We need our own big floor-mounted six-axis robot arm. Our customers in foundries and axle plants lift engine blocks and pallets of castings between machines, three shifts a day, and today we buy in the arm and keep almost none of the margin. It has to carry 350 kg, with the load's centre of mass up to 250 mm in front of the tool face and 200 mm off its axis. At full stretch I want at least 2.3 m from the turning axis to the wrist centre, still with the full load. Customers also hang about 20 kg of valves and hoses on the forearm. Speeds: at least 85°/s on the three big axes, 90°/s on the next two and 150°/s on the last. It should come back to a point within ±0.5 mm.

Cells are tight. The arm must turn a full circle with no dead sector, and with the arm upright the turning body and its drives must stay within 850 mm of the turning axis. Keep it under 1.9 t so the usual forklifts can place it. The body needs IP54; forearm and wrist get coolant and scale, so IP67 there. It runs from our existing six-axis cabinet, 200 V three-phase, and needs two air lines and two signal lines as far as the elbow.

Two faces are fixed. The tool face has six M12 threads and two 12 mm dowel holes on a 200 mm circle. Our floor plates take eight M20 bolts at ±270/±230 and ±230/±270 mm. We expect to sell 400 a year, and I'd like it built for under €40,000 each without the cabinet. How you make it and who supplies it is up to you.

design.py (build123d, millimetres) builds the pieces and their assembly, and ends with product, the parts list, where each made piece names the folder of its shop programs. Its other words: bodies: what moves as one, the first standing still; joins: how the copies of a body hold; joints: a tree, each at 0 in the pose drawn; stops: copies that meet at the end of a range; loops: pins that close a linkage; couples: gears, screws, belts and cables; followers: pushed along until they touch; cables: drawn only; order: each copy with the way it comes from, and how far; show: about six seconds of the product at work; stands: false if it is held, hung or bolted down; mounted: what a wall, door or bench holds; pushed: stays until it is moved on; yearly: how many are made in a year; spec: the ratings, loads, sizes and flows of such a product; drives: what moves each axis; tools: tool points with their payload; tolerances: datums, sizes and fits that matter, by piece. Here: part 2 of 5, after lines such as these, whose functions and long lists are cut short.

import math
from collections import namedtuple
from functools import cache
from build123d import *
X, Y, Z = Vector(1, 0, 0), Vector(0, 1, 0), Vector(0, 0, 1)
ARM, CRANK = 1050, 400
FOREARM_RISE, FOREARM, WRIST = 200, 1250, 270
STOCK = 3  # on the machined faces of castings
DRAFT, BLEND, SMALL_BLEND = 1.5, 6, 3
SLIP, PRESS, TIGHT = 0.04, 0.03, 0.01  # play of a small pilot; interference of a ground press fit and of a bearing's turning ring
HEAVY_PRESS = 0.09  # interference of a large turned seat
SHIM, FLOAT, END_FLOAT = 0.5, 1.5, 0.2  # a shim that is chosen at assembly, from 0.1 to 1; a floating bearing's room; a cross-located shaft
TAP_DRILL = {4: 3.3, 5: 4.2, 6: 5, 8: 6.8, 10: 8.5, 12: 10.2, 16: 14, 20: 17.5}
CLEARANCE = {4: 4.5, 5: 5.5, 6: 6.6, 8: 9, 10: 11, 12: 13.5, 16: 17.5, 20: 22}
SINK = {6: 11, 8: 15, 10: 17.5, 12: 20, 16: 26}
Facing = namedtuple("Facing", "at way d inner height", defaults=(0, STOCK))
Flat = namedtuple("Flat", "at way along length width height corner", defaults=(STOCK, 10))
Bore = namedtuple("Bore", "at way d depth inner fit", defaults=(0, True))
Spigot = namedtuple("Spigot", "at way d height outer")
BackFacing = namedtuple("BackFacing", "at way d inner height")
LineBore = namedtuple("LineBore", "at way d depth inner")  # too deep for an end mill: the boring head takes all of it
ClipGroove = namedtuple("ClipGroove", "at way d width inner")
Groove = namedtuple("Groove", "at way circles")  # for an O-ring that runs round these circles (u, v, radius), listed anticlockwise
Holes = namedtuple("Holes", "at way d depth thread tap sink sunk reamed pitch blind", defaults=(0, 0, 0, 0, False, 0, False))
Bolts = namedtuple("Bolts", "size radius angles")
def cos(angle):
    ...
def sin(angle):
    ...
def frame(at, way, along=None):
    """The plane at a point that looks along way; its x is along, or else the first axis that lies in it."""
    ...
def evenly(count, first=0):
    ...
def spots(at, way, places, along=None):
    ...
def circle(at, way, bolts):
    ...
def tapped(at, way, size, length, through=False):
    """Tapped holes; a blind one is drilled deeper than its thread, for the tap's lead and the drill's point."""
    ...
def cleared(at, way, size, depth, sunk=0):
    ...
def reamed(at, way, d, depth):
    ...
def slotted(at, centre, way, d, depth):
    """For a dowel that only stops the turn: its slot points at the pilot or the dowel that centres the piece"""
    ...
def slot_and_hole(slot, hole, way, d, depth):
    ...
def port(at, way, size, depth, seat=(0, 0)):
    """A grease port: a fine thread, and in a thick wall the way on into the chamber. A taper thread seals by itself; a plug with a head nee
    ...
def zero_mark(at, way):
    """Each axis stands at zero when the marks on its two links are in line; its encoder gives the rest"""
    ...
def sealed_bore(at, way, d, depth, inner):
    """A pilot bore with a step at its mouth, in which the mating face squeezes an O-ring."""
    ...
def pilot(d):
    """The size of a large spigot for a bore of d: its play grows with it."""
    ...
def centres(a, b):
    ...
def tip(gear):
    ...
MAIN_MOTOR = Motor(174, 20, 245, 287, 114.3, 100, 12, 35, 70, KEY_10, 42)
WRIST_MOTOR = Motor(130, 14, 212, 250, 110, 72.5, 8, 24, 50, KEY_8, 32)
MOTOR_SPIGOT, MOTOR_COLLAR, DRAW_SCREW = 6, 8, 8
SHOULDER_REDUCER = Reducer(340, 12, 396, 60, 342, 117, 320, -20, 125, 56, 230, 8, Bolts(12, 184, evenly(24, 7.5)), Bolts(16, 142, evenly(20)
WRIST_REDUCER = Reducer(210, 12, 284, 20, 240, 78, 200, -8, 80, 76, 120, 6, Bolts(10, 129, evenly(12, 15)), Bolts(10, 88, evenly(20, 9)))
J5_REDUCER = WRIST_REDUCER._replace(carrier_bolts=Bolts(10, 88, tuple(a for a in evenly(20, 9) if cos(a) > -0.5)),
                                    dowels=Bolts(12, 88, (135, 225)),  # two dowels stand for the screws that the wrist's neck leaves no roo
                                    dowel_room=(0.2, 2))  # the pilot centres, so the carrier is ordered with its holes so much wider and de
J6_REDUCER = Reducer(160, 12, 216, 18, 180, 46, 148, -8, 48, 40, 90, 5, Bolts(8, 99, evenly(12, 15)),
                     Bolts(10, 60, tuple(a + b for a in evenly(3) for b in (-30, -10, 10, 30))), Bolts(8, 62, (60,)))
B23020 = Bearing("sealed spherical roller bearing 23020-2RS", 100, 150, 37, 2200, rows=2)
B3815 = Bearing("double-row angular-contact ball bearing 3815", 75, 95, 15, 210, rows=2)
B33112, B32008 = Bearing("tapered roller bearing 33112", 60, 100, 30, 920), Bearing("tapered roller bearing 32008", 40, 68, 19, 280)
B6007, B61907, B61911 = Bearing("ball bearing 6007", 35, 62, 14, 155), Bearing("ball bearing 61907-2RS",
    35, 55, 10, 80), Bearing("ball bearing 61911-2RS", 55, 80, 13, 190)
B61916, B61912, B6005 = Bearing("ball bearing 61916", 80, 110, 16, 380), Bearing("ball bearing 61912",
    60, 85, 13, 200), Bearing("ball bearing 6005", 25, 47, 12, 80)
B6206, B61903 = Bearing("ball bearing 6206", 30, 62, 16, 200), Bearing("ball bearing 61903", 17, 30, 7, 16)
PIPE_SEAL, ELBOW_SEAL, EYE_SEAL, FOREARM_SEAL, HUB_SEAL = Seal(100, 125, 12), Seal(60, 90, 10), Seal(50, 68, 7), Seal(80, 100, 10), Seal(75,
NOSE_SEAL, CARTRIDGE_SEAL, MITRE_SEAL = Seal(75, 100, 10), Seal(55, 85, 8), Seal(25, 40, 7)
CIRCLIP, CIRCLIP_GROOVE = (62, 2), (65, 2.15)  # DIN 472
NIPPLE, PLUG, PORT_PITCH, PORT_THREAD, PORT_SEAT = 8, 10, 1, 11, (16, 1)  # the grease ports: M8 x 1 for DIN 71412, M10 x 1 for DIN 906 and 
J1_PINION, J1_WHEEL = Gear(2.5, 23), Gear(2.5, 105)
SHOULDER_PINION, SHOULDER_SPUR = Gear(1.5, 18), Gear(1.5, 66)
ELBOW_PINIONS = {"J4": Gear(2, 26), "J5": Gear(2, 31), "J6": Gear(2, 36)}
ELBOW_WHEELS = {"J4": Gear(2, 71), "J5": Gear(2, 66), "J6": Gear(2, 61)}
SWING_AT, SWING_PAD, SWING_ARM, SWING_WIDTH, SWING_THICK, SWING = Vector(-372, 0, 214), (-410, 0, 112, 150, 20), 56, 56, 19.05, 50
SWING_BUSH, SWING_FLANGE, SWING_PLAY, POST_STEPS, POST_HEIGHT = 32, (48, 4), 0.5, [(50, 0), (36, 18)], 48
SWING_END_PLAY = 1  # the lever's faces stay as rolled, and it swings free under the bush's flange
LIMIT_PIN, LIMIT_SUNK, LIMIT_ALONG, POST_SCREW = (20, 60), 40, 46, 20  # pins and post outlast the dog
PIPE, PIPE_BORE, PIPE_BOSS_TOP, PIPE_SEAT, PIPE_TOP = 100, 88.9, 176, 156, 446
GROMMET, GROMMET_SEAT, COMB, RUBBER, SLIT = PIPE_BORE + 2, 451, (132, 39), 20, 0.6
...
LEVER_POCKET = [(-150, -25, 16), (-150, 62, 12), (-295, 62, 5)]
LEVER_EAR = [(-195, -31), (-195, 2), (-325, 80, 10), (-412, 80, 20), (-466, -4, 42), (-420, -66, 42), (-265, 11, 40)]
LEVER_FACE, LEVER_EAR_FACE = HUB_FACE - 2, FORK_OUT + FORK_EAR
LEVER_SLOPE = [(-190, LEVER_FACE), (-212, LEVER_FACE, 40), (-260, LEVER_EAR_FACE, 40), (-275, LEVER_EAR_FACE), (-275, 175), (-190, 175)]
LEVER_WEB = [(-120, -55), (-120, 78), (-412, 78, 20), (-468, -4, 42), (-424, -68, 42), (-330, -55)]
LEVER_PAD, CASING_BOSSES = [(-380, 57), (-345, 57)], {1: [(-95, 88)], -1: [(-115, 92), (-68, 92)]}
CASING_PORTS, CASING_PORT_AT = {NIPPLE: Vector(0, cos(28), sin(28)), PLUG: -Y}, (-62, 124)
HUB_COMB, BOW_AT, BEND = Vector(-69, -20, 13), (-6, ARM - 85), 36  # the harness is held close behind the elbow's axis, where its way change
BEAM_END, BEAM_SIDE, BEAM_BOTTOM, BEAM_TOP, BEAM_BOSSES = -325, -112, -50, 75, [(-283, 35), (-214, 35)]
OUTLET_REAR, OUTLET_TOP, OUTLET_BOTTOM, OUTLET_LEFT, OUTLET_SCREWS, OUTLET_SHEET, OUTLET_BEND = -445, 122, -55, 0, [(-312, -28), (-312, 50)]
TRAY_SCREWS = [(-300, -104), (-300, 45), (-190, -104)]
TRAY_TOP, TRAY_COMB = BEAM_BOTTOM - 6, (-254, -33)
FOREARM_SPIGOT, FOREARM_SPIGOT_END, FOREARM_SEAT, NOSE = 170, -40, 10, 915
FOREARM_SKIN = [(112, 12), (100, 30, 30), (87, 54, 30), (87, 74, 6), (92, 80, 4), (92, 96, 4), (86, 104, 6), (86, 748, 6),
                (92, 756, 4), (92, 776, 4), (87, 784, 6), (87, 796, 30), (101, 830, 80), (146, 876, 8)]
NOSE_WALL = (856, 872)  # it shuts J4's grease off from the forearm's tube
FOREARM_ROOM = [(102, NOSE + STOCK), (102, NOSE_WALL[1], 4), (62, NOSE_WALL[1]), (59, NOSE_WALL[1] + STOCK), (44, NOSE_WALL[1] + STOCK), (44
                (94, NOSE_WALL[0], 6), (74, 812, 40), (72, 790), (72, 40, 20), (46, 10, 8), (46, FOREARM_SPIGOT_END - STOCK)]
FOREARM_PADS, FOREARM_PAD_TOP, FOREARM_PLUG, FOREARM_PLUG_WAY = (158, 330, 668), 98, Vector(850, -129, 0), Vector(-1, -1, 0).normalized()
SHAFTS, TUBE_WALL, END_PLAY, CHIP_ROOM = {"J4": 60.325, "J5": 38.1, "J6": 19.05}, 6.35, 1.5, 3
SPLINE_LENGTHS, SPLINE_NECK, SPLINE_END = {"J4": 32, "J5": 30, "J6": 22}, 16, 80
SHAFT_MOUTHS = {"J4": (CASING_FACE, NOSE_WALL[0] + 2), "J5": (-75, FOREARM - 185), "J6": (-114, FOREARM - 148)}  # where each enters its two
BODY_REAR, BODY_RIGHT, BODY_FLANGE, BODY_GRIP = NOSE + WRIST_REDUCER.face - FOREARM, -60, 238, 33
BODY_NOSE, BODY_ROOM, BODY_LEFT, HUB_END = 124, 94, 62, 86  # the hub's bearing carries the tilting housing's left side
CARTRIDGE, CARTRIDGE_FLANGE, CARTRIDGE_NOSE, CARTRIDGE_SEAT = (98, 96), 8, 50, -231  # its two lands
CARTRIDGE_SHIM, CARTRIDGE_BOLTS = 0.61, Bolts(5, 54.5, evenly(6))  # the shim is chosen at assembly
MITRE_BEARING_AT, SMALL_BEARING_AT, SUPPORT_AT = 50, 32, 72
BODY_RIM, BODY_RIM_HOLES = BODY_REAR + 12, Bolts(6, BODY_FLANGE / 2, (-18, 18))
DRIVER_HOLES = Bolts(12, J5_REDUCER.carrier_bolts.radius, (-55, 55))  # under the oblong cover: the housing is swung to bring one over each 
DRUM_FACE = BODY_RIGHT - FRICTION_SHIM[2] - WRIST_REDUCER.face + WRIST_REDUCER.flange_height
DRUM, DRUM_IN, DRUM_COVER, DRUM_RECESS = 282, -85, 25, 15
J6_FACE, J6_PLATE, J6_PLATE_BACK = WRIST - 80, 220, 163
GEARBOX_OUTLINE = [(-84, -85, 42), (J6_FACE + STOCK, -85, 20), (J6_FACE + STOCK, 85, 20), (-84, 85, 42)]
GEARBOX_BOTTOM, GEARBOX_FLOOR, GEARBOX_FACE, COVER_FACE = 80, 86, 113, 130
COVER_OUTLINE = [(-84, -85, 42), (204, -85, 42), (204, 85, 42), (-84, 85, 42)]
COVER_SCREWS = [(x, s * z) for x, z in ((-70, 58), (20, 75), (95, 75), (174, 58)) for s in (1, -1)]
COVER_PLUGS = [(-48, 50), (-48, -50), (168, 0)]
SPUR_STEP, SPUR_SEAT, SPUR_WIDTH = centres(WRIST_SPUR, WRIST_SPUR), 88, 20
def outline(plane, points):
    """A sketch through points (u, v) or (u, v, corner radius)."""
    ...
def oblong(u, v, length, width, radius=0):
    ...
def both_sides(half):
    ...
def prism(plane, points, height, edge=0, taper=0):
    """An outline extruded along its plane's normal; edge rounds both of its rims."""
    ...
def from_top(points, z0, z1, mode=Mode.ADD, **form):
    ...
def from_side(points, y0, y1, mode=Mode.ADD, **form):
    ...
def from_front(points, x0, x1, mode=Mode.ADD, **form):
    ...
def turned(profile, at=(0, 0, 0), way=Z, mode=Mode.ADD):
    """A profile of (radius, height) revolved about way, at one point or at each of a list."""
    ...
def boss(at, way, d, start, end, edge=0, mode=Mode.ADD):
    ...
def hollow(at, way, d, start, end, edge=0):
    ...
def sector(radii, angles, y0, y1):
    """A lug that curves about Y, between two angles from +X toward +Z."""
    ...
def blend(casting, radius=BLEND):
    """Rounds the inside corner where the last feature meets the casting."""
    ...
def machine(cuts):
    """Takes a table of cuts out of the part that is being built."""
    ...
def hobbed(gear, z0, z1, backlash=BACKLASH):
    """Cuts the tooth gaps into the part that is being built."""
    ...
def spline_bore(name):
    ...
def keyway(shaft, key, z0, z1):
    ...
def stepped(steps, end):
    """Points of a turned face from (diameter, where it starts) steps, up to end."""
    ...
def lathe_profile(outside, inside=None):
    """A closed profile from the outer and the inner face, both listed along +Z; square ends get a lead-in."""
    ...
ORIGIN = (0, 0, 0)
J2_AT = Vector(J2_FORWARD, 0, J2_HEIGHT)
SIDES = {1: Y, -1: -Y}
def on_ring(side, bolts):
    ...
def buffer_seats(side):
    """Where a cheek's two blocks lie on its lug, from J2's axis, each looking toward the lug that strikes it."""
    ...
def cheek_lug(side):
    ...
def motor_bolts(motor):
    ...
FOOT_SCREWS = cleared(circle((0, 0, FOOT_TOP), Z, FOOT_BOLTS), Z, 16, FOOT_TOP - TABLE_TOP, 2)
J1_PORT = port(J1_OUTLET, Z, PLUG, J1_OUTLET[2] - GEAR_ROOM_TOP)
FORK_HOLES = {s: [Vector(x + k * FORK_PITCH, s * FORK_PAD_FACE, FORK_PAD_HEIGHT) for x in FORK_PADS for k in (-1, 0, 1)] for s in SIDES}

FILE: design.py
TURRET_CUTS = [
    Facing((0, 0, TABLE_TOP), -Z, FOOT + 20, GEAR_ROOM - 10),
    *slot_and_hole(*circle((0, 0, TABLE_TOP), Z, FOOT_DOWELS), -Z, DOWEL[0], DOWEL[1] / 2 + 2),
    Flat(J1_MOTOR_AT, Z, J1_MOTOR_WAY, MAIN_MOTOR.square + 10, MAIN_MOTOR.square + 10, corner=40),
    *sealed_bore(J1_MOTOR_AT, Z, MAIN_MOTOR.spigot, MOTOR_SPIGOT + 2, 90),
    Facing((0, 0, SEAL_BOSS_TOP), Z, SEAL_BOSS + 6, PIPE + 8, J1_MOTOR_SEAT - SEAL_BOSS_TOP),
    Bore((0, 0, SEAL_BOSS_TOP), Z, PIPE_SEAL.outside, SEAL_BOSS_TOP - SEAL_FLOOR, PIPE + 8),
    *[cut for s, way in SIDES.items() for cut in (
        Facing(J2_AT + way * CHEEK_OUT, way, CHEEK + 16, CHEEK_BORE - 2 * STOCK),
        Bore(J2_AT + way * CHEEK_OUT, way, CHEEK_BORE, RING_SPIGOT + 3, CHEEK_BORE - 2 * STOCK),
        *[Flat((x, s * FORK_PAD_FACE, FORK_PAD_HEIGHT), way, X, FORK_PAD[0] + 30, 82, corner=40) for x in FORK_PADS],
        tapped(on_ring(s, RING_BOLTS), way, 16, 28),
        reamed(on_ring(s, RING_DOWEL), way, DOWEL[0], DOWEL[1] / 2),
        tapped(FORK_HOLES[s], way, 12, 19))],
]
TURRET_JIG = [
    tapped(spots(J1_MOTOR_AT, Z, circle(ORIGIN, Z, motor_bolts(MAIN_MOTOR)), J1_MOTOR_WAY), Z, 12, 23),
    *[tapped([Vector(x, s * SKIRT_SIDE, z) for x, z in SKIRT_HOLES + [CLIP_SPOTS[s]]], way, 8, 13) for s, way in SIDES.items()],
    tapped([Vector(SKIRT_PAD[0], SKIRT_SIDE + 6, SKIRT_PAD[1] + z) for z in (-25, 25)], Y, 8, 14),
    *J1_PORT,
    *[tapped([J2_AT + seat.origin], seat.z_dir, 6, 14) for s in SIDES for seat in buffer_seats(s)],
    *[zero_mark(J2_AT + way * (CHEEK_IN + 10) + Z * CHEEK / 2, Z) for way in SIDES.values()],
]


def tub(profile, side, knee, lip):
    """The turret's front: a side profile across its width, with the sloping front's corners taken off at side."""
    slope = (Vector(lip[0], 0, lip[1]) - Vector(knee[0], 0, knee[1])).normalized()
    with BuildPart() as part:
        from_side(profile, -side - 5, side + 5)
        for s in SIDES:
            plane = frame(Vector(knee[0], 0, knee[1]) - slope * 200, slope, Y * s)
            add(prism(plane, [(side - TUB_CHAMFER - 10, -10 * s), (side + 10, (TUB_CHAMFER + 10) * s), (side + 10, -10 * s)], 900), mode=Mode.SUBTRACT)
    return part.part


@cache
def turret_casting():
    with BuildPart() as front:
        add(tub(TUB_PROFILE, TUB_SIDE, TUB_KNEE, TUB_LIP))
        from_top(both_sides(TUB_PLAN), FOOT_TOP, 1200, Mode.INTERSECT)
        fillet(front.edges().filter_by(lambda e: e.center().X > 400 and 420 < e.center().Z < 765), 36)
        fillet(front.faces().sort_by(Axis.Z)[0].edges().filter_by(lambda e: e.center().X > 45), 12)
    with BuildPart() as room:
        add(tub(TUB_ROOM, TUB_SIDE - TUB_WALL, *TUB_ROOM[2:4]))
        from_top([(-300, -300), (90, -300), (90, 300), (-300, 300)], FOOT_TOP, 1250)
        boss(ORIGIN, Z, FOOT - 30, FOOT_TOP, 450)
        from_top(SKIRT_ROOM, FOOT_TOP, 1250, Mode.INTERSECT)
    with BuildPart() as turret:
        add(front.part)
        from_top(SKIRT_PLAN, FOOT_TOP - 5, 1100)
        from_side(SKIRT_TOP, -300, 300, Mode.SUBTRACT)
        from_front(SKIRT_NOTCH, -320, -105, Mode.SUBTRACT)
        turned([(0, TABLE_TOP - STOCK), (FOOT / 2, TABLE_TOP - STOCK), (FOOT / 2, FOOT_TOP, 4), (0, FOOT_TOP)])
        with BuildPart() as riser:
            boss(ORIGIN, Z, FOOT - 2, FOOT_TOP - 10, 425)
            from_top(both_sides([(320, 276), (138, 276), (44, 224)]), FOOT_TOP - 10, 425, Mode.INTERSECT)
        add(room.part, mode=Mode.SUBTRACT)
        for s, way in SIDES.items():
            boss(J2_AT, way, CHEEK, CHEEK_IN, CHEEK_OUT + STOCK, 3)
            blend(turret, SMALL_BLEND)
            land = CHEEK_OUT - RING_SPIGOT - 2
            turned([(0, CHEEK_IN - 1), (CHEEK_ROOM / 2, CHEEK_IN - 1), (CHEEK_ROOM / 2, land - 2), (CHEEK_BORE / 2 - STOCK, land + 2),
                    (CHEEK_BORE / 2 - STOCK, CHEEK_OUT + 2 * STOCK), (0, CHEEK_OUT + 2 * STOCK)], J2_AT, way, Mode.SUBTRACT)
            add(Pos(J2_AT) * cheek_lug(s))
            for x in FORK_PADS:
                from_side(oblong(x, FORK_PAD_HEIGHT, *FORK_PAD, 8), s * (TUB_SIDE - 30), s * (FORK_PAD_FACE + STOCK))
        from_side(oblong(*SKIRT_PAD, 28, 78, 6), SKIRT_SIDE - 5, SKIRT_SIDE + 6)
        blend(turret, SMALL_BLEND)
        from_side(LEFT_WINDOW, 200, 300, Mode.SUBTRACT)
        from_side(RIGHT_WINDOW, -300, -200, Mode.SUBTRACT)
        turned([(0, FOOT_TOP - 5), (165, FOOT_TOP - 5), (160, GEAR_ROOM_TOP + 20, 14), (SEAL_BOSS / 2, GEAR_ROOM_TOP + 20, 6),
                (SEAL_BOSS / 2 - 1, SEAL_BOSS_TOP + STOCK), (0, SEAL_BOSS_TOP + STOCK)])
        blend(turret)
        motor = frame(J1_MOTOR_AT, Z, J1_MOTOR_WAY)
        boss(J1_MOTOR_AT, Z, 134, FOOT_TOP - J1_MOTOR_SEAT - 5, -10)
        blend(turret)
        add(prism(motor.offset(-32), oblong(0, 0, MAIN_MOTOR.square, MAIN_MOTOR.square, 36), 32 + STOCK))
        hollow(ORIGIN, Z, GEAR_ROOM, TABLE_TOP - 20, GEAR_ROOM_TOP, 5)
        hollow(ORIGIN, Z, PIPE + 8, TABLE_TOP, SEAL_BOSS_TOP + 10)
        hollow(J1_MOTOR_AT, Z, 90, TABLE_TOP - J1_MOTOR_SEAT - 10, 10)
    return turret.part


def make_turret():
    with BuildPart() as turret:
        add(turret_casting())
        machine([*TURRET_CUTS, FOOT_SCREWS, *TURRET_JIG])
    return turret.part


# ================================================================ shoulder
RING_SCREWS = cleared(circle((0, 0, RING_RIM), Z, RING_BOLTS), Z, 16, RING_RIM, 17)
RING_CARRIER_SCREWS = cleared(circle((0, 0, RING_BOSS), Z, SHOULDER_REDUCER.carrier_bolts), Z, 16, RING_BOSS + RING_SPIGOT)
RING_PORT = port(RING_NIPPLE, Z, NIPPLE, RING_BOSS - RING_POCKET)
RING_CUTS = [
    Facing((0, 0, -RING_SPIGOT), -Z, CHEEK_BORE + 20, SHOULDER_REDUCER.pilot - 2 * STOCK),
    Spigot(ORIGIN, -Z, pilot(CHEEK_BORE), RING_SPIGOT, CHEEK + 70),
    Bore((0, 0, -RING_SPIGOT), -Z, SHOULDER_REDUCER.pilot, SHOULDER_REDUCER.pilot_height + 2, SHOULDER_REDUCER.pilot - 2 * STOCK),
    reamed(circle(ORIGIN, Z, RING_DOWEL), -Z, DOWEL[0], DOWEL[1] / 2 + 2),
    Facing((0, 0, RING_BOSS), Z, RING_BOSS_D + 20, MAIN_MOTOR.spigot - 2 * STOCK),
    *sealed_bore((0, 0, RING_BOSS), Z, MAIN_MOTOR.spigot, MOTOR_SPIGOT + 2, MAIN_MOTOR.spigot - 2 * STOCK),
    RING_SCREWS,
    RING_CARRIER_SCREWS,
    tapped(circle((0, 0, RING_BOSS), Z, motor_bolts(MAIN_MOTOR)), Z, 12, 23),
    tapped(circle((0, 0, RING_RIM), Z, RING_THREADS), Z, 10, 16),
    *RING_PORT,
    *[Bore(at, Z, RING_SCALLOPS.size, 3, fit=False) for at in circle((0, 0, RING_BOSS), Z, RING_SCALLOPS)],
]


@cache
def ring_casting():
    bore, pocket, spigot = MAIN_MOTOR.spigot / 2 - STOCK, SHOULDER_REDUCER.pilot / 2 - STOCK, CHEEK_BORE / 2 + STOCK
    low, top = -RING_SPIGOT - STOCK, RING_BOSS + STOCK
    with BuildPart() as ring:
        turned([(bore, RING_POCKET), (pocket - 1, RING_POCKET, 4), (pocket, low), (spigot - 1, low), (spigot, -STOCK),
                (CHEEK / 2 - 0.5, -STOCK), (CHEEK / 2, RING_POCKET), (CHEEK / 2 - 1, RING_RIM, 3),
                (RING_RIM_IN / 2, RING_RIM, 2), (RING_RIM_IN / 2 - 4, RING_DISH, 4),
                (RING_BOSS_D / 2 + 8, RING_DISH, 6), (RING_BOSS_D / 2, top), (bore + 1, top)])
        for angle in RING_NOTCHES:
            add(prism(frame((0, 0, RING_DISH + 1), Z, Vector(cos(angle), sin(angle))), oblong(230, 0, 70, 34, 5), 20, taper=-2), mode=Mode.SUBTRACT)
    return ring.part


@cache
def make_mounting_ring():
    with BuildPart() as ring:
        add(ring_casting())
        machine(RING_CUTS)
    return ring.part


def case_seat(way):
    """The cuts for a shoulder reducer's case."""
    at, unit = way * CASE_FACE, SHOULDER_REDUCER
    return [Facing(at, way, unit.flange + 14, unit.spigot - 2 * STOCK, 16), Bore(at, way, unit.spigot, unit.spigot_height + 1, unit.spigot - 2 * STOCK),
            tapped(circle(at, way, unit.case_bolts), way, 12, 23)]


def spur_room(way):
    """The room for the reducer's spigot, carrier and spur gears."""
    r = SHOULDER_REDUCER.spigot / 2 - STOCK
    turned([(0, SPUR_FLOOR), (SPUR_ROOM / 2 - 2, SPUR_FLOOR, 8), (SPUR_ROOM / 2, 131, 3), (r - 1, 131, 3), (r, 180), (0, 180)], ORIGIN, way, Mode.SUBTRACT)


ELBOW_AT = Vector(0, 0, ARM)
ARM_REAR = ARM_ROWS[5][1]
ARM_PORT = port(ARM_OUTLET, X, PLUG, ARM_OUTLET.X - SHOULDER_REDUCER.spigot / 2 + 5)
EAR_PORTS = [port(ELBOW_AT + way * (ELBOW_BEARING_AT - 4) - X * EAR / 2, -X, NIPPLE, (EAR - ELBOW_SEAL.outside) / 2 + 1) for way in SIDES.values()]
MOUTH_FOOT, MOUTH_END = (Vector(x, HIGH_FOLD[1], z) for x, z, *_ in ARM_MOUTH[:2])
MOUTH_SLOPE = (MOUTH_END - MOUTH_FOOT).normalized()
FOLD_SEATS = [frame(LOW_FOLD, -X, Y), frame(MOUTH_FOOT + MOUTH_SLOPE * HIGH_FOLD[0], MOUTH_SLOPE.cross(Y), Y)]
# The faces that strike the blocks, as crank and casing see them
STRIKERS = [Plane(Rot(0, fold, 0) * Pos(-pivot) * Location(seat.offset(FOLD_BUFFER[2]))) for seat, fold, pivot in zip(FOLD_SEATS, FOLDS, (Vector(), ELBOW_AT))]
ARM_CUTS = [
    *case_seat(-Y),
    Holes([at for at in circle(Y * -CASE_FACE, -Y, SHOULDER_REDUCER.case_bolts) if at.Z < 50], -Y, TAP_DRILL[12], CASE_FACE - 106),
    Facing(Y * (SUPPORT_FACE + 2), Y, 200, B23020.outside - 14),
    Bore(Y * (SUPPORT_FACE + 2), Y, B23020.outside, B23020.width + 2 + FLOAT, B23020.outside - 14),
    *[cut for way in SIDES.values() for cut in (
        Facing(ELBOW_AT + way * EAR_OUT, way, EAR + 60, ELBOW_SEAL.outside - 2 * STOCK),
        Bore(ELBOW_AT + way * EAR_OUT, way, B33112.outside, EAR_OUT - ELBOW_BEARING_AT, ELBOW_SEAL.outside - 2 * STOCK),
        Bore(ELBOW_AT + way * ELBOW_BEARING_AT, way, ELBOW_SEAL.outside, ELBOW_BEARING_AT - ELBOW_SEAL_AT, ELBOW_SEAL.outside - 2 * STOCK))],
    tapped(spots(ELBOW_AT + Y * EAR_OUT, Y, LEFT_CAP_SCREWS), Y, 6, 16),
    tapped(circle(ELBOW_AT - Y * EAR_OUT, -Y, CAP_BOLTS), -Y, 8, 19),
    tapped([Vector(x, -y, z) for x, z, y in ARM_BOSSES], -Y, 12, 12),
]
ARM_JIG = [
    tapped([Vector(ARM_REAR, y, z) for y, z in ARM_COVER_SCREWS], -X, 6, 12),
    tapped([Vector(ARM_REAR - 8, y, z) for y, z in ARM_REAR_BOSSES], -X, 10, 12),
    *[tapped([seat.origin], seat.z_dir, 6, 14) for seat in FOLD_SEATS],
    *ARM_PORT, *EAR_PORTS[0], *EAR_PORTS[1],
    zero_mark((0, ARM_ROWS[2][3], CHEEK / 2 + 12), -Y),
]


def arm_body(wall=0):
    """The arm's skin through its rows, or the room that a wall leaves inside it."""
    with BuildPart() as body:
        sections = []
        for z, rear, front, right, left in ARM_ROWS:
            rear, front, right, left, r = rear + wall, front - wall, right + wall * 1.1, left - wall * 1.3, ARM_CORNER - wall
            lean = math.tan(math.radians(DRAFT))
            sections.append(outline(Plane.XY.offset(z),
                                    [(front, 0), (front - lean * left, left, r), (rear, left, r), (rear, right, r), (front + lean * right, right, r)]))
        for first, last, straight in ARM_STRETCHES:
            loft(sections[first:last + 1], ruled=straight)
    return body.part


def arm_groove(wall=0):
    """The harness's channel in the arm's back, grown by a wall."""
    floor = ARM_REAR + GROOVE_DEPTH + wall
    return prism(Plane.XZ.offset(-GROOVE[1] - wall * 1.8), [(-160, GROOVE_START - 90 - wall * 2), (floor, GROOVE_START + 40 - wall / 2, 40),
                                                            (floor, 950), (-160, 950)], GROOVE[1] - GROOVE[0] + 3.6 * wall)

@cache
def arm_room():
    with BuildPart() as room:
        add(arm_body(ARM_WALL))
        add(arm_groove(ARM_WALL), mode=Mode.SUBTRACT)
        from_side([(-81, 686), (49, 916), (220, 916), (220, 1200), (-100, 1200)], -250, 250, Mode.SUBTRACT)
        from_top(oblong(0, 0, 500, 500), 0, 70 + ARM_WALL, Mode.SUBTRACT)
        boss(ORIGIN, -Y, ARM_FLANGE - 20, SPUR_FLOOR - ARM_WALL, 200, mode=Mode.SUBTRACT)
        boss(ORIGIN, Y, ARM_BARREL - 2 * ARM_WALL, -SPUR_FLOOR + ARM_WALL, 40, 12)
        hollow(ORIGIN, Y, 190, SUPPORT_BOSS_END, 80)
        for seat in FOLD_SEATS:
            add(prism(seat.offset(-FOLD_RIB[1]), oblong(0, 0, 500, FOLD_RIB[0]), FOLD_RIB[1]), mode=Mode.SUBTRACT)
    return room.part


@cache
def arm_casting():
    with BuildPart() as arm:
        add(arm_body())
        from_side(ARM_MOUTH, -EAR_IN, EAR_IN, Mode.SUBTRACT)
        add(arm_groove(), mode=Mode.SUBTRACT)
        turned([(0, -66), (ARM_DISC / 2, -66, 6), (ARM_DISC / 2, -46, 6), (ARM_BARREL / 2, -40, 10),
                (ARM_BARREL / 2, 104, 10), (ARM_FLANGE / 2, 120, 6), (ARM_FLANGE / 2, CASE_FACE - 2, 3),
                (203, CASE_FACE - 2), (201, CASE_FACE + STOCK), (0, CASE_FACE + STOCK)], ORIGIN, -Y)
        boss(ORIGIN, Y, 186, 50, SUPPORT_FACE + 2 + STOCK)
        add(sector(LUG_RADII, ARM_LUG, -LUG_END, -124))
        for way in SIDES.values():
            boss(ELBOW_AT, way, EAR, EAR_IN, EAR_OUT + STOCK, 2)
            hollow(ELBOW_AT, way, ELBOW_SEAL.outside - 2 * STOCK, EAR_IN - 1, EAR_OUT + 10)
        boss(ELBOW_AT - Z * CAP_TAB[0], Y, CAP_TAB[1] + 12, 180, EAR_OUT + STOCK, 2)
        for x, z, y in ARM_BOSSES:
            boss((x, 0, z), -Y, ARM_BOSS, 164 if z < 500 else 172, y, 2)
            blend(arm, SMALL_BLEND)
        from_side(oblong(*ARM_PAD, 6), -174, -160)
        blend(arm, SMALL_BLEND)
        boss([(0, y, z) for y, z in ARM_REAR_BOSSES], -X, 34, -ARM_REAR - 12, -ARM_REAR + 8, 2)
        blend(arm, SMALL_BLEND)
        add(arm_room(), mode=Mode.SUBTRACT)
        for seat in FOLD_SEATS:
            add(prism(seat.offset(-30), oblong(0, 0, *FOLD_PAD, SMALL_BLEND), 30))
        add(prism(FOLD_SEATS[0], oblong(0, 0, FOLD_PAD[0] + 8, FOLD_PAD[1] + 4, BLEND), FOLD_BUFFER[2], taper=-DRAFT), mode=Mode.SUBTRACT)
        from_front(ARM_THROAT, 49, 200, Mode.SUBTRACT)
        spur_room(-Y)
        hollow(ORIGIN, Y, B23020.outside - 14, SUPPORT_BOSS_END - 10, 90)
    return arm.part


def make_lower_arm():
    with BuildPart() as arm:
        add(arm_casting())
        machine(ARM_CUTS + ARM_JIG)
    return arm.part


def fork(at, flange_side):
    """The cuts of a fork for a link's eye, with the pin's flange on the ear of that side."""
    face = at + Y * (FORK_OUT + FORK_EAR if flange_side > 0 else FORK_IN - FORK_EAR)
    way = SIDES[flange_side]
    return [Flat(at + Y * LINK_MIDDLE + X * 36, -X, Y, FORK_OUT - FORK_IN, 110, 72), Facing(face, way, PIN_FLANGE + 16),
            Bore(face, way, EYE_SEAL.bore, FORK_OUT - FORK_IN + 2 * FORK_EAR + 0.5), tapped(circle(face, way, PIN_BOLTS), way, 6, 13)]


def fork_pads(at):
    for face, s in ((FORK_IN, 1), (FORK_OUT, -1)):
        boss(at + Y * face, Y * s, 66, -8, 2)


EYE_AT = Vector(-CRANK, 0, 0)
CRANK_PORT = port(CRANK_OUTLET, X, PLUG, CRANK_OUTLET.X - SPUR_ROOM / 2 + 3)
CRANK_JIG = [*CRANK_PORT, zero_mark((0, CASE_FACE - 11, CRANK_DISC / 2), Z)]
CRANK_CUTS = [
    *case_seat(Y),
    *fork(EYE_AT, 1),
    tapped(circle(Y * (CASE_FACE - 2), Y, CRANK_HOLES), Y, 12, 18, through=True),
    Facing(Y * (SUPPORT_FACE - B23020.width), -Y, 120, 60),
    Spigot(Y * SUPPORT_FACE, -Y, B23020.bore + PRESS, B23020.width, 140),
]


@cache
def crank_casting():
    end = SUPPORT_FACE - B23020.width - STOCK
    hub = [(0, 88), (32, 88, 6), (34, end), (53, end), (54, SUPPORT_FACE - STOCK), (57, SUPPORT_FACE - STOCK),
           (58, 88, 8), (140, 88, 20), (180, 120, 10), (203, 120, 5), (205, 135, 4),
           (CRANK_DISC / 2, 135, 3), (CRANK_DISC / 2, CASE_FACE - 2, 3), (203, CASE_FACE - 2), (201, CASE_FACE + STOCK), (0, CASE_FACE + STOCK)]
    with BuildPart() as room:
        from_side(GUSSET_ROOM, GUSSET_FACE + GUSSET_WALL, FORK_OUT + 1)
        turned(hub, ORIGIN, Y, Mode.SUBTRACT)
        boss(GUSSET_WINDOW[0], Y, GUSSET_WINDOW[1], GUSSET_FACE - 1, GUSSET_FACE + GUSSET_WALL + 1)
    with BuildPart() as crank:
        turned(hub, ORIGIN, Y)
        from_side(CRANK_OUTER, FORK_OUT + 3, FORK_OUT + FORK_EAR - 2, edge=3)
        blend(crank, SMALL_BLEND)
        from_side(CRANK_INNER, FORK_IN - FORK_EAR + 2, FORK_IN - 3, edge=3)
        from_side(CRANK_WEB, FORK_IN - 10, FORK_OUT + 10)
        blend(crank, SMALL_BLEND)
        boss(EYE_AT, Y, 122, FORK_OUT + 2, FORK_OUT + FORK_EAR + STOCK, 2)
        boss(EYE_AT, Y, 122, FORK_IN - FORK_EAR, FORK_IN - 2, 3)
        fork_pads(EYE_AT)
        add(prism(STRIKERS[0], oblong(0, 0, *FOLD_PAD, SMALL_BLEND), 20))
        from_side(CRANK_GUSSET, GUSSET_FACE, FORK_OUT + 12, edge=5)
        add(room.part, mode=Mode.SUBTRACT)
        add(sector(LUG_RADII, CRANK_LUG, GUSSET_FACE + GUSSET_WALL / 2, LUG_END))
        boss(CRANK_OUTLET, X, 28, -64, 0, 2)
        spur_room(Y)
    return crank.part


def make_crank():
    with BuildPart() as crank:
        add(crank_casting())
        machine(CRANK_CUTS + CRANK_JIG)
    return crank.part


LINK_CUTS = [
    *[cut for way in SIDES.values() for z in (0, ARM) for cut in (
        Facing(Z * z + way * EYE_WIDTH / 2, way, EYE + 14),
        Bore(Z * z + way * EYE_WIDTH / 2, way, B32008.outside - 2 * TIGHT, EYE_SEAT, 58))],
    tapped([Vector(x, LINK_THICK / 2 + 4, z) for x, z in LINK_BOSSES], Y, 10, 16),
]
EYE_PORTS = [port((-EYE / 2 - 2, 0, z), -X, NIPPLE, EYE / 2 - 26) for z in (0, ARM)]
LINK_JIG = EYE_PORTS[0] + EYE_PORTS[1]


@cache
def link_casting():
    half = EYE_WIDTH / 2 + STOCK
    with BuildPart() as link:
        extrude(outline(Plane.XZ, LINK_OUTLINE), LINK_THICK / 2, both=True, taper=2)
        fillet(link.faces().sort_by(Axis.Y)[0].edges() + link.faces().sort_by(Axis.Y)[-1].edges(), 7)
        turned([(0, -half), (EYE / 2 - 1, -half), (EYE / 2, 0), (EYE / 2 - 1, half), (0, half)], [ORIGIN, ELBOW_AT], Y)
        blend(link)
        turned([(0, -half), (30, -half), (29, 0), (30, half), (0, half)], [ORIGIN, ELBOW_AT], Y, Mode.SUBTRACT)
        turned([(0, 10), (16, 10), (14, LINK_THICK / 2 + 4, 2), (0, LINK_THICK / 2 + 4)], [(x, 0, z) for x, z in LINK_BOSSES], Y)
    return link.part


def make_link():
    with BuildPart() as link:
        add(link_casting())
        machine(LINK_CUTS + LINK_JIG)
    return link.part


# ================================================================ elbow casing and forearm
AXIS_AT = Vector(0, 0, FOREARM_RISE)
WRIST_MOTORS = {name: frame(AXIS_AT + X * MOTOR_FACE + way * centres(ELBOW_PINIONS[name], ELBOW_WHEELS[name]), X, way) for name, way in WRIST_MOTOR_WAYS.items()}
GEAR_PORTS = {size: port(AXIS_AT + X * CASING_PORT_AT[0] + way * CASING_PORT_AT[1], way, size, CASING_PORT_AT[1] - CASING_ROOM / 2 + 1) for size, way in CASING_PORTS.items()}
DIAMOND = Bolts(WRIST_MOTOR.screw, WRIST_MOTOR.bolts, evenly(4))
CASING_CUTS = [
    Facing(AXIS_AT + X * CASING_FACE, X, ELBOW_FLANGE + 8, CASING_ROOM),
    *sealed_bore(AXIS_AT + X * CASING_FACE, X, FOREARM_SPIGOT, CASING_FACE - FOREARM_SPIGOT_END + 2, CASING_ROOM),
    Bore(AXIS_AT + X * (GEAR_WALL + STOCK), X, 74, STOCK, fit=False),
    Bore(AXIS_AT + X * GEAR_WALL, X, B6007.outside, B6007.width),
    Bore(AXIS_AT + X * (GEAR_WALL - B6007.width), X, 52, 1, fit=False),
    tapped(circle(AXIS_AT + X * CASING_FACE, X, ELBOW_BOLTS), X, 12, 21),
    reamed(circle(AXIS_AT + X * CASING_FACE, X, ELBOW_DOWEL), X, DOWEL[0], DOWEL[1] / 2),
    Flat(AXIS_AT + X * MOTOR_FACE + Z * 62, -X, Y, 470, 300, corner=40),
    *[cut for motor in WRIST_MOTORS.values() for cut in sealed_bore(motor.origin, -X, WRIST_MOTOR.spigot, MOTOR_SPIGOT + 1, PINION_ROOM)],
    *fork(EYE_AT, -1),
    *[cut for way in SIDES.values() for cut in (
        Facing(way * HUB_FACE, way, HUB + 8),
        Bore(way * HUB_FACE, way, B33112.bore, HUB_BORE_DEPTH),
        tapped([way * (HUB_FACE - HUB_BORE_DEPTH)], way, 16, 26))],
]
CASING_JIG = [
    tapped([p for motor in WRIST_MOTORS.values() for p in circle(motor.origin, -X, DIAMOND)], -X, 8, 14),
    tapped([Vector(x, FORK_OUT + FORK_EAR + 4, z) for x, z in LEVER_PAD], Y, 10, 14),
    *[tapped([Vector(x, s * (HUB_FACE + 2), z) for x, z in CASING_BOSSES[s]], way, 12, 12) for s, way in SIDES.items()],
    tapped([Vector(x, BEAM_SIDE - 6, z) for x, z in BEAM_BOSSES], -Y, 10, 10),
    tapped([Vector(x, BEAM_SIDE, z) for x, z in OUTLET_SCREWS], -Y, 6, CASING_WALL, through=True),
    tapped([Vector(x, y, TRAY_TOP) for x, y in TRAY_SCREWS], -Z, 6, 14),
    *GEAR_PORTS[NIPPLE], *GEAR_PORTS[PLUG],
]


@cache
def casing_casting():
    plate = MOTOR_FACE + MOTOR_PLATE_THICK
    with BuildPart() as casing:
        turned([(0, plate - 5), (CASING_BODY / 2, plate - 5), (CASING_BODY / 2, -42, 8), (ELBOW_FLANGE / 2, -40, 5),
                (ELBOW_FLANGE / 2, CASING_FACE + STOCK), (0, CASING_FACE + STOCK)], AXIS_AT, X)
        from_front([(y, z + FOREARM_RISE, r) for y, z, r in MOTOR_PLATE], MOTOR_FACE - STOCK, plate, edge=2.5)
        for name, motor in WRIST_MOTORS.items():
            boss(motor.origin, X, PINION_BOSS, 10, PINION_BOSS_ENDS[name] - MOTOR_FACE, 8)
            blend(casing)
        for s, way in SIDES.items():
            from_side(CASING_CHEEK, s * 112, s * (HUB_FACE - 3), edge=5)
            boss(ORIGIN, way, HUB, HUB_IN - 6, HUB_FACE + STOCK, 2)
            boss([(x, 0, z) for x, z in CASING_BOSSES[s]], way, 36, 130, HUB_FACE + 2, 2)
        for way in CASING_PORTS.values():
            boss(AXIS_AT + X * CASING_PORT_AT[0], way, 30, 100, CASING_PORT_AT[1], 2)
        boss(ORIGIN, Y, HUB_TUBE, -HUB_IN, HUB_IN)
        blend(casing)
        from_side([(-30, 0), (-30, 60), (-50, 100), (-66, 100), (-50, 55), (-46, 0)], -120, 120)
        from_side(oblong(HUB_COMB.X, HUB_COMB.Z, GROOVE_DEPTH + 24, RUBBER + 12, 4), -118, 118)  # a bar, in whose window a comb is squeezed
        from_top(oblong(HUB_COMB.X, HUB_COMB.Y, GROOVE_DEPTH, COMB[0] - 1, 3), HUB_COMB.Z - RUBBER, HUB_COMB.Z + RUBBER, Mode.SUBTRACT)
        from_side([(-172, 105), (-172, 60), (-156, 60), (-156, 105)], -120, 120)
        from_side(LEVER, FORK_IN - 10, LEVER_FACE, edge=2.5)
        from_side(LEVER_POCKET, FORK_IN + 12, HUB_FACE + 10, Mode.SUBTRACT)
        from_side(LEVER_EAR, FORK_OUT + 2, LEVER_EAR_FACE, edge=3)
        from_top(LEVER_SLOPE, -60, 60, Mode.SUBTRACT)
        from_side(LEVER_WEB, FORK_IN - FORK_EAR + 2, FORK_IN - 2, edge=3)
        from_side([(-330, 63), (-330, 77), (-412, 77), (-412, 63)], FORK_IN - 10, FORK_OUT + 10)
        add(prism(STRIKERS[1], oblong(0, 0, *FOLD_PAD, SMALL_BLEND), 40))
        boss(EYE_AT, Y, PIN_FLANGE + 2, FORK_IN - FORK_EAR - STOCK, FORK_IN - 10)
        fork_pads(EYE_AT)
        from_side(oblong((LEVER_PAD[0][0] + LEVER_PAD[1][0]) / 2, LEVER_PAD[0][1], 62, 28, 12), FORK_OUT + 10, FORK_OUT + FORK_EAR + 4)
        from_front([(BEAM_SIDE, BEAM_BOTTOM), (BEAM_SIDE + CASING_WALL, BEAM_BOTTOM), (BEAM_SIDE + CASING_WALL, BEAM_TOP - CASING_WALL, 6),
                    (40, BEAM_TOP - CASING_WALL), (40, BEAM_TOP), (BEAM_SIDE, BEAM_TOP, 6)], BEAM_END, -125)
        from_side([(-125, BEAM_BOTTOM), (-125, 90), (-160, 90), (-160, BEAM_BOTTOM)], -120, BEAM_SIDE + 6)
        boss([(x, 0, z) for x, z in BEAM_BOSSES], -Y, 36, -BEAM_SIDE - 6, -BEAM_SIDE + 6, 2)
        blend(casing, SMALL_BLEND)
        boss([(x, y, BEAM_BOTTOM) for x, y in TRAY_SCREWS], -Z, 15, -16, BEAM_BOTTOM - TRAY_TOP)
        turned([(0, GEAR_WALL + STOCK), (35, GEAR_WALL + STOCK), (36, GEAR_WALL - 2), (CASING_ROOM / 2, GEAR_WALL - 2, 4), (CASING_ROOM / 2, 10), (0, 10)],
               AXIS_AT, X, Mode.SUBTRACT)
        from_top(oblong(0, 0, HUB_TUBE - 32, 116, 20), -HUB_TUBE, 24, Mode.SUBTRACT)  # cored from below
        for way in SIDES.values():
            hollow(ORIGIN, way, B33112.bore - 2 * STOCK, HUB_FACE - HUB_BORE_DEPTH + STOCK, HUB_FACE + 10)
        for name, motor in WRIST_MOTORS.items():
            hollow(motor.origin, X, PINION_ROOM, -10, PINION_BOSS_ENDS[name] - MOTOR_FACE - 11, 3)
    return casing.part


def make_elbow_casing():
    with BuildPart() as casing:
        add(casing_casting())
        machine(CASING_CUTS + CASING_JIG)
    return casing.part


FOREARM_BEARING_AT = FOREARM_SPIGOT_END + B61916.width
FOREARM_CUTS = [
    Facing(X * FOREARM_SPIGOT_END, -X, FOREARM_SPIGOT + 20, 92),
    Spigot(X * CASING_FACE, -X, pilot(FOREARM_SPIGOT), CASING_FACE - FOREARM_SPIGOT_END, 340),
    Bore(X * FOREARM_SPIGOT_END, -X, B61916.outside, B61916.width, 92),
    Bore(X * FOREARM_BEARING_AT, -X, FOREARM_SEAL.outside, FOREARM_SEAL.width + 2, 92),
    BackFacing(X * FOREARM_SEAT, -X, ELBOW_FLANGE + 4, 240, 6),
    cleared(circle(X * CASING_FACE, X, ELBOW_BOLTS), -X, 12, FOREARM_SEAT - CASING_FACE),
    slotted(*circle(X * CASING_FACE, X, ELBOW_DOWEL), X * CASING_FACE, -X, DOWEL[0], FOREARM_SEAT - CASING_FACE + 1),
    Facing(X * NOSE, X, 310, WRIST_REDUCER.spigot - 2 * STOCK),
    Bore(X * NOSE, X, WRIST_REDUCER.spigot, WRIST_REDUCER.spigot_height + 2, WRIST_REDUCER.spigot - 2 * STOCK),
    Bore(X * (NOSE_WALL[1] + STOCK), X, NOSE_SEAL.outside, NOSE_SEAL.width + STOCK, 88),
    tapped(circle(X * NOSE, X, WRIST_REDUCER.case_bolts), X, 10, 24),
    *[Flat((x, 0, FOREARM_PAD_TOP), Z, Y, 130, 82, corner=40) for x in FOREARM_PADS],
    tapped([Vector(x, y, FOREARM_PAD_TOP) for x in FOREARM_PADS for y in (-26, 26)], Z, 8, 14),
]
FOREARM_PORT = port(FOREARM_PLUG, FOREARM_PLUG_WAY, PLUG, 42)
FOREARM_JIG = [*FOREARM_PORT, zero_mark((NOSE - 12, 0, 146), Z)]


@cache
def forearm_casting():
    rear, spigot = FOREARM_SPIGOT_END - STOCK, FOREARM_SPIGOT / 2 + STOCK
    with BuildPart() as forearm:
        turned([(spigot, rear), (spigot, CASING_FACE - STOCK), (ELBOW_FLANGE / 2, CASING_FACE - STOCK), (ELBOW_FLANGE / 2, FOREARM_SEAT + 2),
                *FOREARM_SKIN, (146, NOSE + STOCK), *FOREARM_ROOM], ORIGIN, X)
        for x in FOREARM_PADS:
            from_top(oblong(x, 0, 50, 90, 23), 73, FOREARM_PAD_TOP + STOCK, taper=16)
            blend(forearm)
        boss(FOREARM_PLUG, FOREARM_PLUG_WAY, 28, -16, 0, 2)
        blend(forearm, SMALL_BLEND)
    return forearm.part


def make_forearm():
    with BuildPart() as forearm:
        add(forearm_casting())
        machine(FOREARM_CUTS + FOREARM_JIG)
    return forearm.part


# ================================================================ wrist
J5_SCREWS = cleared(circle(Y * (BODY_RIGHT + BODY_GRIP + 1), Y, J5_REDUCER.carrier_bolts), Y, 10, BODY_GRIP + 1 + STOCK, 1)
J5_DOWELS = circle(Y * BODY_RIGHT, Y, J5_REDUCER.dowels)
NECK_CORES, FRONT_LAND = [d - 2 * STOCK for d in CARTRIDGE], (-92, 2 - CARTRIDGE_NOSE)
J4_PORT = port((BODY_RIM, 0, -BODY_FLANGE / 2), -Z, PLUG, (BODY_FLANGE - WRIST_REDUCER.pilot) / 2 + 1)


def cross_bearing_seat(at, face):
    """A circlip takes the bevel's thrust off the bearing."""
    return [Bore(at + Y * face, Y, B6206.outside, face - MITRE_BEARING_AT, 56), ClipGroove(at + Y * (MITRE_BEARING_AT + B6206.width), Y, *CIRCLIP_GROOVE, B6206.outside)]


BODY_CUTS = [
    Facing(X * BODY_REAR, -X, BODY_FLANGE + 16, NECK_CORES[0]),
    Bore(X * BODY_REAR, -X, WRIST_REDUCER.pilot, CARTRIDGE_SEAT - BODY_REAR, NECK_CORES[0]),
    Bore(X * CARTRIDGE_SEAT, -X, CARTRIDGE[0], 40, NECK_CORES[0]),
    LineBore(X * FRONT_LAND[0], -X, CARTRIDGE[1], FRONT_LAND[1] - FRONT_LAND[0], NECK_CORES[1]),
    tapped(circle(X * CARTRIDGE_SEAT, X, CARTRIDGE_BOLTS), -X, 5, 11),
    BackFacing(X * (BODY_REAR + BODY_GRIP), -X, BODY_FLANGE + 4, 157, 6),
    cleared(circle(X * BODY_REAR, X, WRIST_REDUCER.carrier_bolts), -X, 10, BODY_GRIP),
    Facing(Y * BODY_RIGHT, -Y, BODY_FLANGE + 16, BODY_ROOM),
    Bore(Y * BODY_RIGHT, -Y, WRIST_REDUCER.pilot, WRIST_REDUCER.pilot_height + 1, BODY_ROOM),
    Facing(Y * HUB_END, Y, 100),
    Spigot(Y * (BODY_LEFT + 2), Y, B3815.bore - SLIP / 2, HUB_END - BODY_LEFT - 2, 116),
    *cross_bearing_seat(Vector(), HUB_END),
    reamed(J5_DOWELS, -Y, DOWEL[0], DOWEL[1] / 2),
    J5_SCREWS,
]
BODY_JIG = [
    *J4_PORT,
    *[tapped([at], (at - X * BODY_RIM).normalized(), BODY_RIM_HOLES.size, 10) for at in circle(X * BODY_RIM, X, BODY_RIM_HOLES)],
    zero_mark((BODY_RIM, 0, BODY_FLANGE / 2), Z), zero_mark((0, BODY_RIGHT + 8, BODY_FLANGE / 2), Z),
]


@cache
def body_casting():
    r, seat = BODY_FLANGE / 2, BODY_REAR + BODY_GRIP + 2
    with BuildPart() as body:
        turned([(0, BODY_REAR - STOCK), (r, BODY_REAR - STOCK), (r, seat - 12, 4), (104, seat, 3), (74, seat, 5),
                (67, seat + 22, 30), (66, -152, 20), (60, -132, 20), (60, -20), (0, -20)], ORIGIN, X)
        face = BODY_RIGHT + BODY_GRIP + 1
        turned([(0, BODY_RIGHT - STOCK), (r, BODY_RIGHT - STOCK), (r, -42, 4), (102, face, 3), (76, face, 5), (BODY_NOSE / 2, 2, 30),
                (BODY_NOSE / 2, BODY_LEFT, 12), (41, BODY_LEFT), (40.5, HUB_END + STOCK), (0, HUB_END + STOCK)], ORIGIN, Y)
        from_top(oblong(-182, 0, 48, 70, 16), -69, 69)
        (rear, front), free = (d / 2 for d in NECK_CORES), CARTRIDGE[0] / 2 + 2
        turned([(0, BODY_REAR - 10), (rear, BODY_REAR - 10), (rear, CARTRIDGE_SEAT + 34), (free, CARTRIDGE_SEAT + 39),
                (free, FRONT_LAND[0]), (front, FRONT_LAND[0] + 12), (front, -15), (0, -15)], ORIGIN, X, Mode.SUBTRACT)
        turned([(0, BODY_RIGHT - 10), (BODY_ROOM / 2, BODY_RIGHT - 10), (BODY_ROOM / 2, 46, 12), (28, 46), (28, HUB_END + 10), (0, HUB_END + 10)],
               ORIGIN, Y, Mode.SUBTRACT)
    return body.part


def make_wrist_body():
    with BuildPart() as body:
        add(body_casting())
        machine(BODY_CUTS + BODY_JIG)
    return body.part


IDLER_AT, THIRD_AT = X * SPUR_STEP, X * 2 * SPUR_STEP
COVER_DOWELS, SMALL_DOWEL = [(-71, -38), (135, 66)], (6, 16)
COVER_SEAL = [(THIRD_AT.X, 0, 45), (0, 0, 69.5), (*COVER_PLUGS[0], 11), (0, 0, 69.5), (*COVER_PLUGS[1], 11), (0, 0, 69.5)]  # round the gears and the grease ports
TILT_CUTS = [
    Facing(Y * DRUM_FACE, -Y, DRUM + 14, WRIST_REDUCER.body - 2 * STOCK),
    Bore(Y * DRUM_FACE, -Y, WRIST_REDUCER.body, DRUM_IN - DRUM_FACE + 1, WRIST_REDUCER.body - 2 * STOCK),
    tapped(circle(Y * DRUM_FACE, -Y, WRIST_REDUCER.case_bolts), -Y, 10, 22),
    Flat((54, GEARBOX_FACE, 0), Y, X, 320, 210, corner=40),
    Bore(Y * GEARBOX_FLOOR, Y, B3815.outside - 2 * TIGHT, GEARBOX_FLOOR - SUPPORT_AT, 84),
    Bore(Y * SUPPORT_AT, Y, HUB_SEAL.outside, 7, 84),
    Bore(IDLER_AT + Y * GEARBOX_FLOOR, Y, B61903.outside, B61903.width),
    Bore(IDLER_AT + Y * (GEARBOX_FLOOR - B61903.width), Y, 26, 1, fit=False),
    *cross_bearing_seat(THIRD_AT, GEARBOX_FLOOR),
    Holes(circle(Y * GEARBOX_FACE, Y, DRIVER_HOLES), Y, DRIVER_HOLES.size, GEARBOX_FACE - GEARBOX_BOTTOM),
    tapped([Vector(x, GEARBOX_FACE, z) for x, z in COVER_SCREWS], Y, 6, 14),
    reamed([Vector(x, GEARBOX_FACE, z) for x, z in COVER_DOWELS], Y, SMALL_DOWEL[0], SMALL_DOWEL[1] / 2),
    Facing(X * J6_FACE, X, 300, 58),
    Bore(X * J6_FACE, X, J6_REDUCER.spigot, J6_REDUCER.spigot_height + 1, 58),
    tapped(circle(X * J6_FACE, X, J6_REDUCER.case_bolts), X, 8, 14),
]
TILT_JIG = [zero_mark((0, DRUM_IN - 12, DRUM / 2), Z), zero_mark((J6_FACE - 8, 0, J6_PLATE / 2), Z)]

@cache
def tilt_casting():
    with BuildSketch(Plane.XZ.offset(-GEARBOX_FLOOR)) as gear_room:
        with Locations((0, 0)):
            Circle(64)
        with Locations((THIRD_AT.X, 0)):
            Circle(39.5)
        make_hull()
    with BuildPart() as housing:
        boss(ORIGIN, -Y, DRUM, -DRUM_IN, -DRUM_FACE + STOCK, 2.5)
        from_side([(60, -118), (J6_FACE, -70), (J6_FACE, 70), (60, 118)], DRUM_FACE + 4, DRUM_IN - 1, edge=4)
        blend(housing)
        hollow(ORIGIN, -Y, WRIST_REDUCER.body - 2 * STOCK, 70, 140)
        turned([(0, THIRD_AT.X), (37.5, THIRD_AT.X), (52, J6_PLATE_BACK, 10), (J6_PLATE / 2 - 6, J6_PLATE_BACK, 4),
                (J6_PLATE / 2, J6_PLATE_BACK + 8, 4), (J6_PLATE / 2, J6_FACE + STOCK), (0, J6_FACE + STOCK)], ORIGIN, X)
        turned([(0, -38), (38, -38, 37), (38, GEARBOX_BOTTOM + 2), (0, GEARBOX_BOTTOM + 2)], THIRD_AT, Y)
        blend(housing)
        from_side(GEARBOX_OUTLINE, GEARBOX_BOTTOM, GEARBOX_FACE + STOCK, edge=2.5)
        boss(ORIGIN, Y, 132, BODY_LEFT + 4, GEARBOX_FLOOR, 6)
        from_side([(40, -46), (THIRD_AT.X + 30, -50, 10), (THIRD_AT.X + 30, 50, 10), (40, 46)], BODY_LEFT + 8, GEARBOX_FLOOR, edge=4)
        extrude(gear_room.sketch, 40, dir=Y, mode=Mode.SUBTRACT)
        for x, z in COVER_PLUGS[:2]:
            hollow((x, 0, z), Y, 12, GEARBOX_FACE - 8, GEARBOX_FACE + 10)
        hollow(ORIGIN, Y, 84, 50, 100)
        turned([(0, -26), (28, -26, 24), (28, 100), (0, 100)], THIRD_AT, Y, Mode.SUBTRACT)
        turned([(0, THIRD_AT.X), (22, THIRD_AT.X), (29, THIRD_AT.X + 14), (29, J6_FACE + 10), (0, J6_FACE + 10)], ORIGIN, X, Mode.SUBTRACT)
    return housing.part


def make_tilting_housing():
    with BuildPart() as housing:
        add(tilt_casting())
        machine(TILT_CUTS + TILT_JIG)
    return housing.part


DRUM_SCREWS = cleared(circle((0, 0, DRUM_COVER), Z, WRIST_REDUCER.case_bolts), Z, 10, DRUM_COVER, 11)
DRUM_COVER_CUTS = [
    Facing(ORIGIN, -Z, 300, WRIST_REDUCER.spigot - 2 * STOCK),
    Bore(ORIGIN, -Z, WRIST_REDUCER.spigot, WRIST_REDUCER.spigot_height + 0.5, WRIST_REDUCER.spigot - 2 * STOCK),
    DRUM_SCREWS,
    *port(Z * DRUM_COVER, Z, PLUG, DRUM_COVER - DRUM_RECESS, PORT_SEAT),
]


@cache
def drum_cover_casting():
    r, recess = WRIST_REDUCER.flange / 2, WRIST_REDUCER.spigot / 2 - STOCK
    with BuildPart() as cover:
        turned([(0, DRUM_RECESS), (recess - 1, DRUM_RECESS, 2), (recess, -STOCK), (r + 1, -STOCK),
                (r + 1.5, DRUM_RECESS), (r + 1, DRUM_COVER, 4), (0, DRUM_COVER)])
    return cover.part


def make_drum_cover():
    with BuildPart() as cover:
        add(drum_cover_casting())
        machine(DRUM_COVER_CUTS)
    return cover.part


COVER_THICK = COVER_FACE - GEARBOX_FACE
GEAR_COVER_SCREWS = cleared([Vector(x, COVER_FACE, z) for x, z in COVER_SCREWS], Y, 6, COVER_THICK, 6.5)
GEAR_COVER_CUTS = [
    Flat((60, GEARBOX_FACE, 0), -Y, X, 330, 210, corner=40),
    *[cut for k, depth in enumerate(B61903.width + room for room in (FLOAT, END_FLOAT, FLOAT)) for cut in (
        Bore((k * SPUR_STEP, GEARBOX_FACE, 0), -Y, B61903.outside, depth),
        Bore((k * SPUR_STEP, GEARBOX_FACE + depth, 0), -Y, 26, 1, fit=False))],
    Groove(Y * GEARBOX_FACE, -Y, COVER_SEAL),
    *slot_and_hole(*[Vector(x, GEARBOX_FACE, z) for x, z in COVER_DOWELS], -Y, SMALL_DOWEL[0], SMALL_DOWEL[1] / 2 + 1),
    GEAR_COVER_SCREWS,
    port(ORIGIN, Y, PLUG, COVER_THICK, PORT_SEAT)[0]._replace(at=[Vector(x, COVER_FACE, z) for x, z in COVER_PLUGS]),
]


@cache
def gear_cover_casting():
    with BuildPart() as cover:
        extrude(outline(Plane.XZ.offset(STOCK - GEARBOX_FACE), COVER_OUTLINE), COVER_THICK + STOCK, dir=Y, taper=2)
        fillet(cover.faces().sort_by(Axis.Y)[-1].edges(), 4)
    return cover.part


def make_gear_cover():
    with BuildPart() as cover:
        add(gear_cover_casting())
        machine(GEAR_COVER_CUTS)
    return cover.part


# ================================================================ turned pieces: outer and inner face, each listed along +Z
def plain_turning(shape, *cuts):
    with BuildPart() as piece:
        turned(lathe_profile(*shape))
        machine(cuts)
    return piece.part


PIPE_SHAPE = stepped([(PIPE + HEAVY_PRESS, PIPE_SEAT)], PIPE_TOP), stepped([(PIPE_BORE, PIPE_SEAT)], PIPE_TOP)


def make_cable_pipe():
    return plain_turning(PIPE_SHAPE)


COLLAR_TOP = GROMMET_SEAT + RUBBER + 1
COLLAR_SHAPE = (stepped([(PIPE_SEAL.outside + HEAVY_PRESS, SEAL_FLOOR + PIPE_SEAL.width + 1), (SEAL_BOSS - 10, SEAL_BOSS_TOP)], COLLAR_TOP),
                stepped([(PIPE + 2, SEAL_FLOOR + PIPE_SEAL.width + 1), (PIPE_BORE - 7, PIPE_TOP + 2), (PIPE_BORE, GROMMET_SEAT)], COLLAR_TOP))
POST_SHAPE = stepped(POST_STEPS, POST_HEIGHT), stepped([(CLEARANCE[POST_SCREW], 0)], POST_HEIGHT)
SWING_TOP = SWING_THICK + SWING_END_PLAY + SWING_FLANGE[1]
SWING_BUSH_SHAPE = stepped([(SWING_BUSH, 0), (SWING_FLANGE[0], SWING_THICK + SWING_END_PLAY)], SWING_TOP), stepped([(CLEARANCE[16], 0)], SWING_TOP)


def make_harness_collar():
    return plain_turning(COLLAR_SHAPE)


def make_stop_post():
    return plain_turning(POST_SHAPE)


def make_swing_bush():
    return plain_turning(SWING_BUSH_SHAPE)


CENTRE_WHEEL_SHAPE = stepped([(tip(J1_WHEEL), 0)], WHEEL_WIDTH), stepped([(WHEEL_BORE, 0)], WHEEL_WIDTH)
WHEEL_SCREWS = cleared(circle((0, 0, WHEEL_WIDTH), Z, WHEEL_BOLTS), Z, 8, WHEEL_WIDTH, 9)


def make_centre_wheel():
    with BuildPart() as wheel:
        turned(lathe_profile(*CENTRE_WHEEL_SHAPE))
        hobbed(J1_WHEEL, 0, WHEEL_WIDTH)
        machine([WHEEL_SCREWS])
    return wheel.part


# A pinion's Z starts at its motor's face; a screw draws it onto the keyed shaft.
Pinion = namedtuple("Pinion", "motor gear teeth shank screw_seat")
PINIONS = {
    "J1": Pinion(MAIN_MOTOR, J1_PINION, J1_PINION_TEETH, [(SLEEVE, MOTOR_COLLAR)], 80),
    "Shoulder": Pinion(MAIN_MOTOR, SHOULDER_PINION, SHOULDER_PINION_TEETH, [(SLEEVE, MOTOR_COLLAR), (30, 82), (22.5, SHOULDER_PINION_TEETH[0] - 22)], 214),
    **{name: Pinion(WRIST_MOTOR, ELBOW_PINIONS[name], (x - MOTOR_FACE - 1, x - MOTOR_FACE + WHEEL_FACE + 1), [(40, MOTOR_COLLAR)], 55 if name == "J6" else 60)
       for name, x in WHEEL_PLACES.items()},
}


def pinion_shape(name):
    motor, gear, (start, end), shank, seat = PINIONS[name]
    bore = [(motor.shaft, MOTOR_COLLAR), (CLEARANCE[DRAW_SCREW], motor.shaft_length)] + [(SINK[DRAW_SCREW], seat)] * (seat < end)
    return stepped(shank + [(tip(gear), start)], end), stepped(bore, end)


def pinion_keyway(name):
    motor = PINIONS[name].motor
    return motor.shaft, motor.key, MOTOR_COLLAR, MOTOR_COLLAR + motor.key.length + 8


@cache
def make_pinion(name):
    with BuildPart() as pinion:
        turned(lathe_profile(*pinion_shape(name)))
        hobbed(PINIONS[name].gear, *PINIONS[name].teeth)
        keyway(*pinion_keyway(name))
    return pinion.part


def wheel_socket(name):
    mouth = SHAFT_MOUTHS[name][0]
    return name, mouth - SPLINE_LENGTHS[name], mouth


def blind_socket(mouth):
    """The bore for the inner shaft's spline; it is blind, so that it keeps the spline's grease in and the gears' grease out."""
    return Bore(Z * mouth, Z, spline_bore("J6"), SPLINE_LENGTHS["J6"] + CHIP_ROOM, fit=False)


def elbow_wheel_shape(name):
    """Z is the distance ahead of the elbow. Each wheel runs in the one before it, the last in the forearm."""
    rear, d, (_, floor, end) = WHEEL_PLACES[name], tip(ELBOW_WHEELS[name]), wheel_socket(name)
    first, second = WHEEL_PLACES["J6"] + WHEEL_FACE + 2, WHEEL_PLACES["J5"] + WHEEL_FACE + 4
    outside, inside = {
        "J6": ([(B6007.bore + TIGHT, GEAR_WALL - B6007.width), (42, GEAR_WALL + SHIM), (d, rear), (42, rear + WHEEL_FACE), (B61907.bore + TIGHT, first)], []),
        "J5": ([(70, first), (d, rear), (62, rear + WHEEL_FACE), (B61911.bore + TIGHT, second)],
               [(B61907.outside, first), (48, first + B61907.width), (30, first + B61907.width + 2)]),
        "J4": ([(96, second), (d, rear), (88, rear + WHEEL_FACE), (B61916.bore + TIGHT, FOREARM_SPIGOT_END)],
               [(B61911.outside, second), (72, second + B61911.width), (58, second + B61911.width + 2), (50, floor - CHIP_ROOM - 4)]),
    }[name]
    return (stepped(outside, end), stepped(inside + [(spline_bore(name), floor - CHIP_ROOM)], end)) if inside else (stepped(outside, end),)
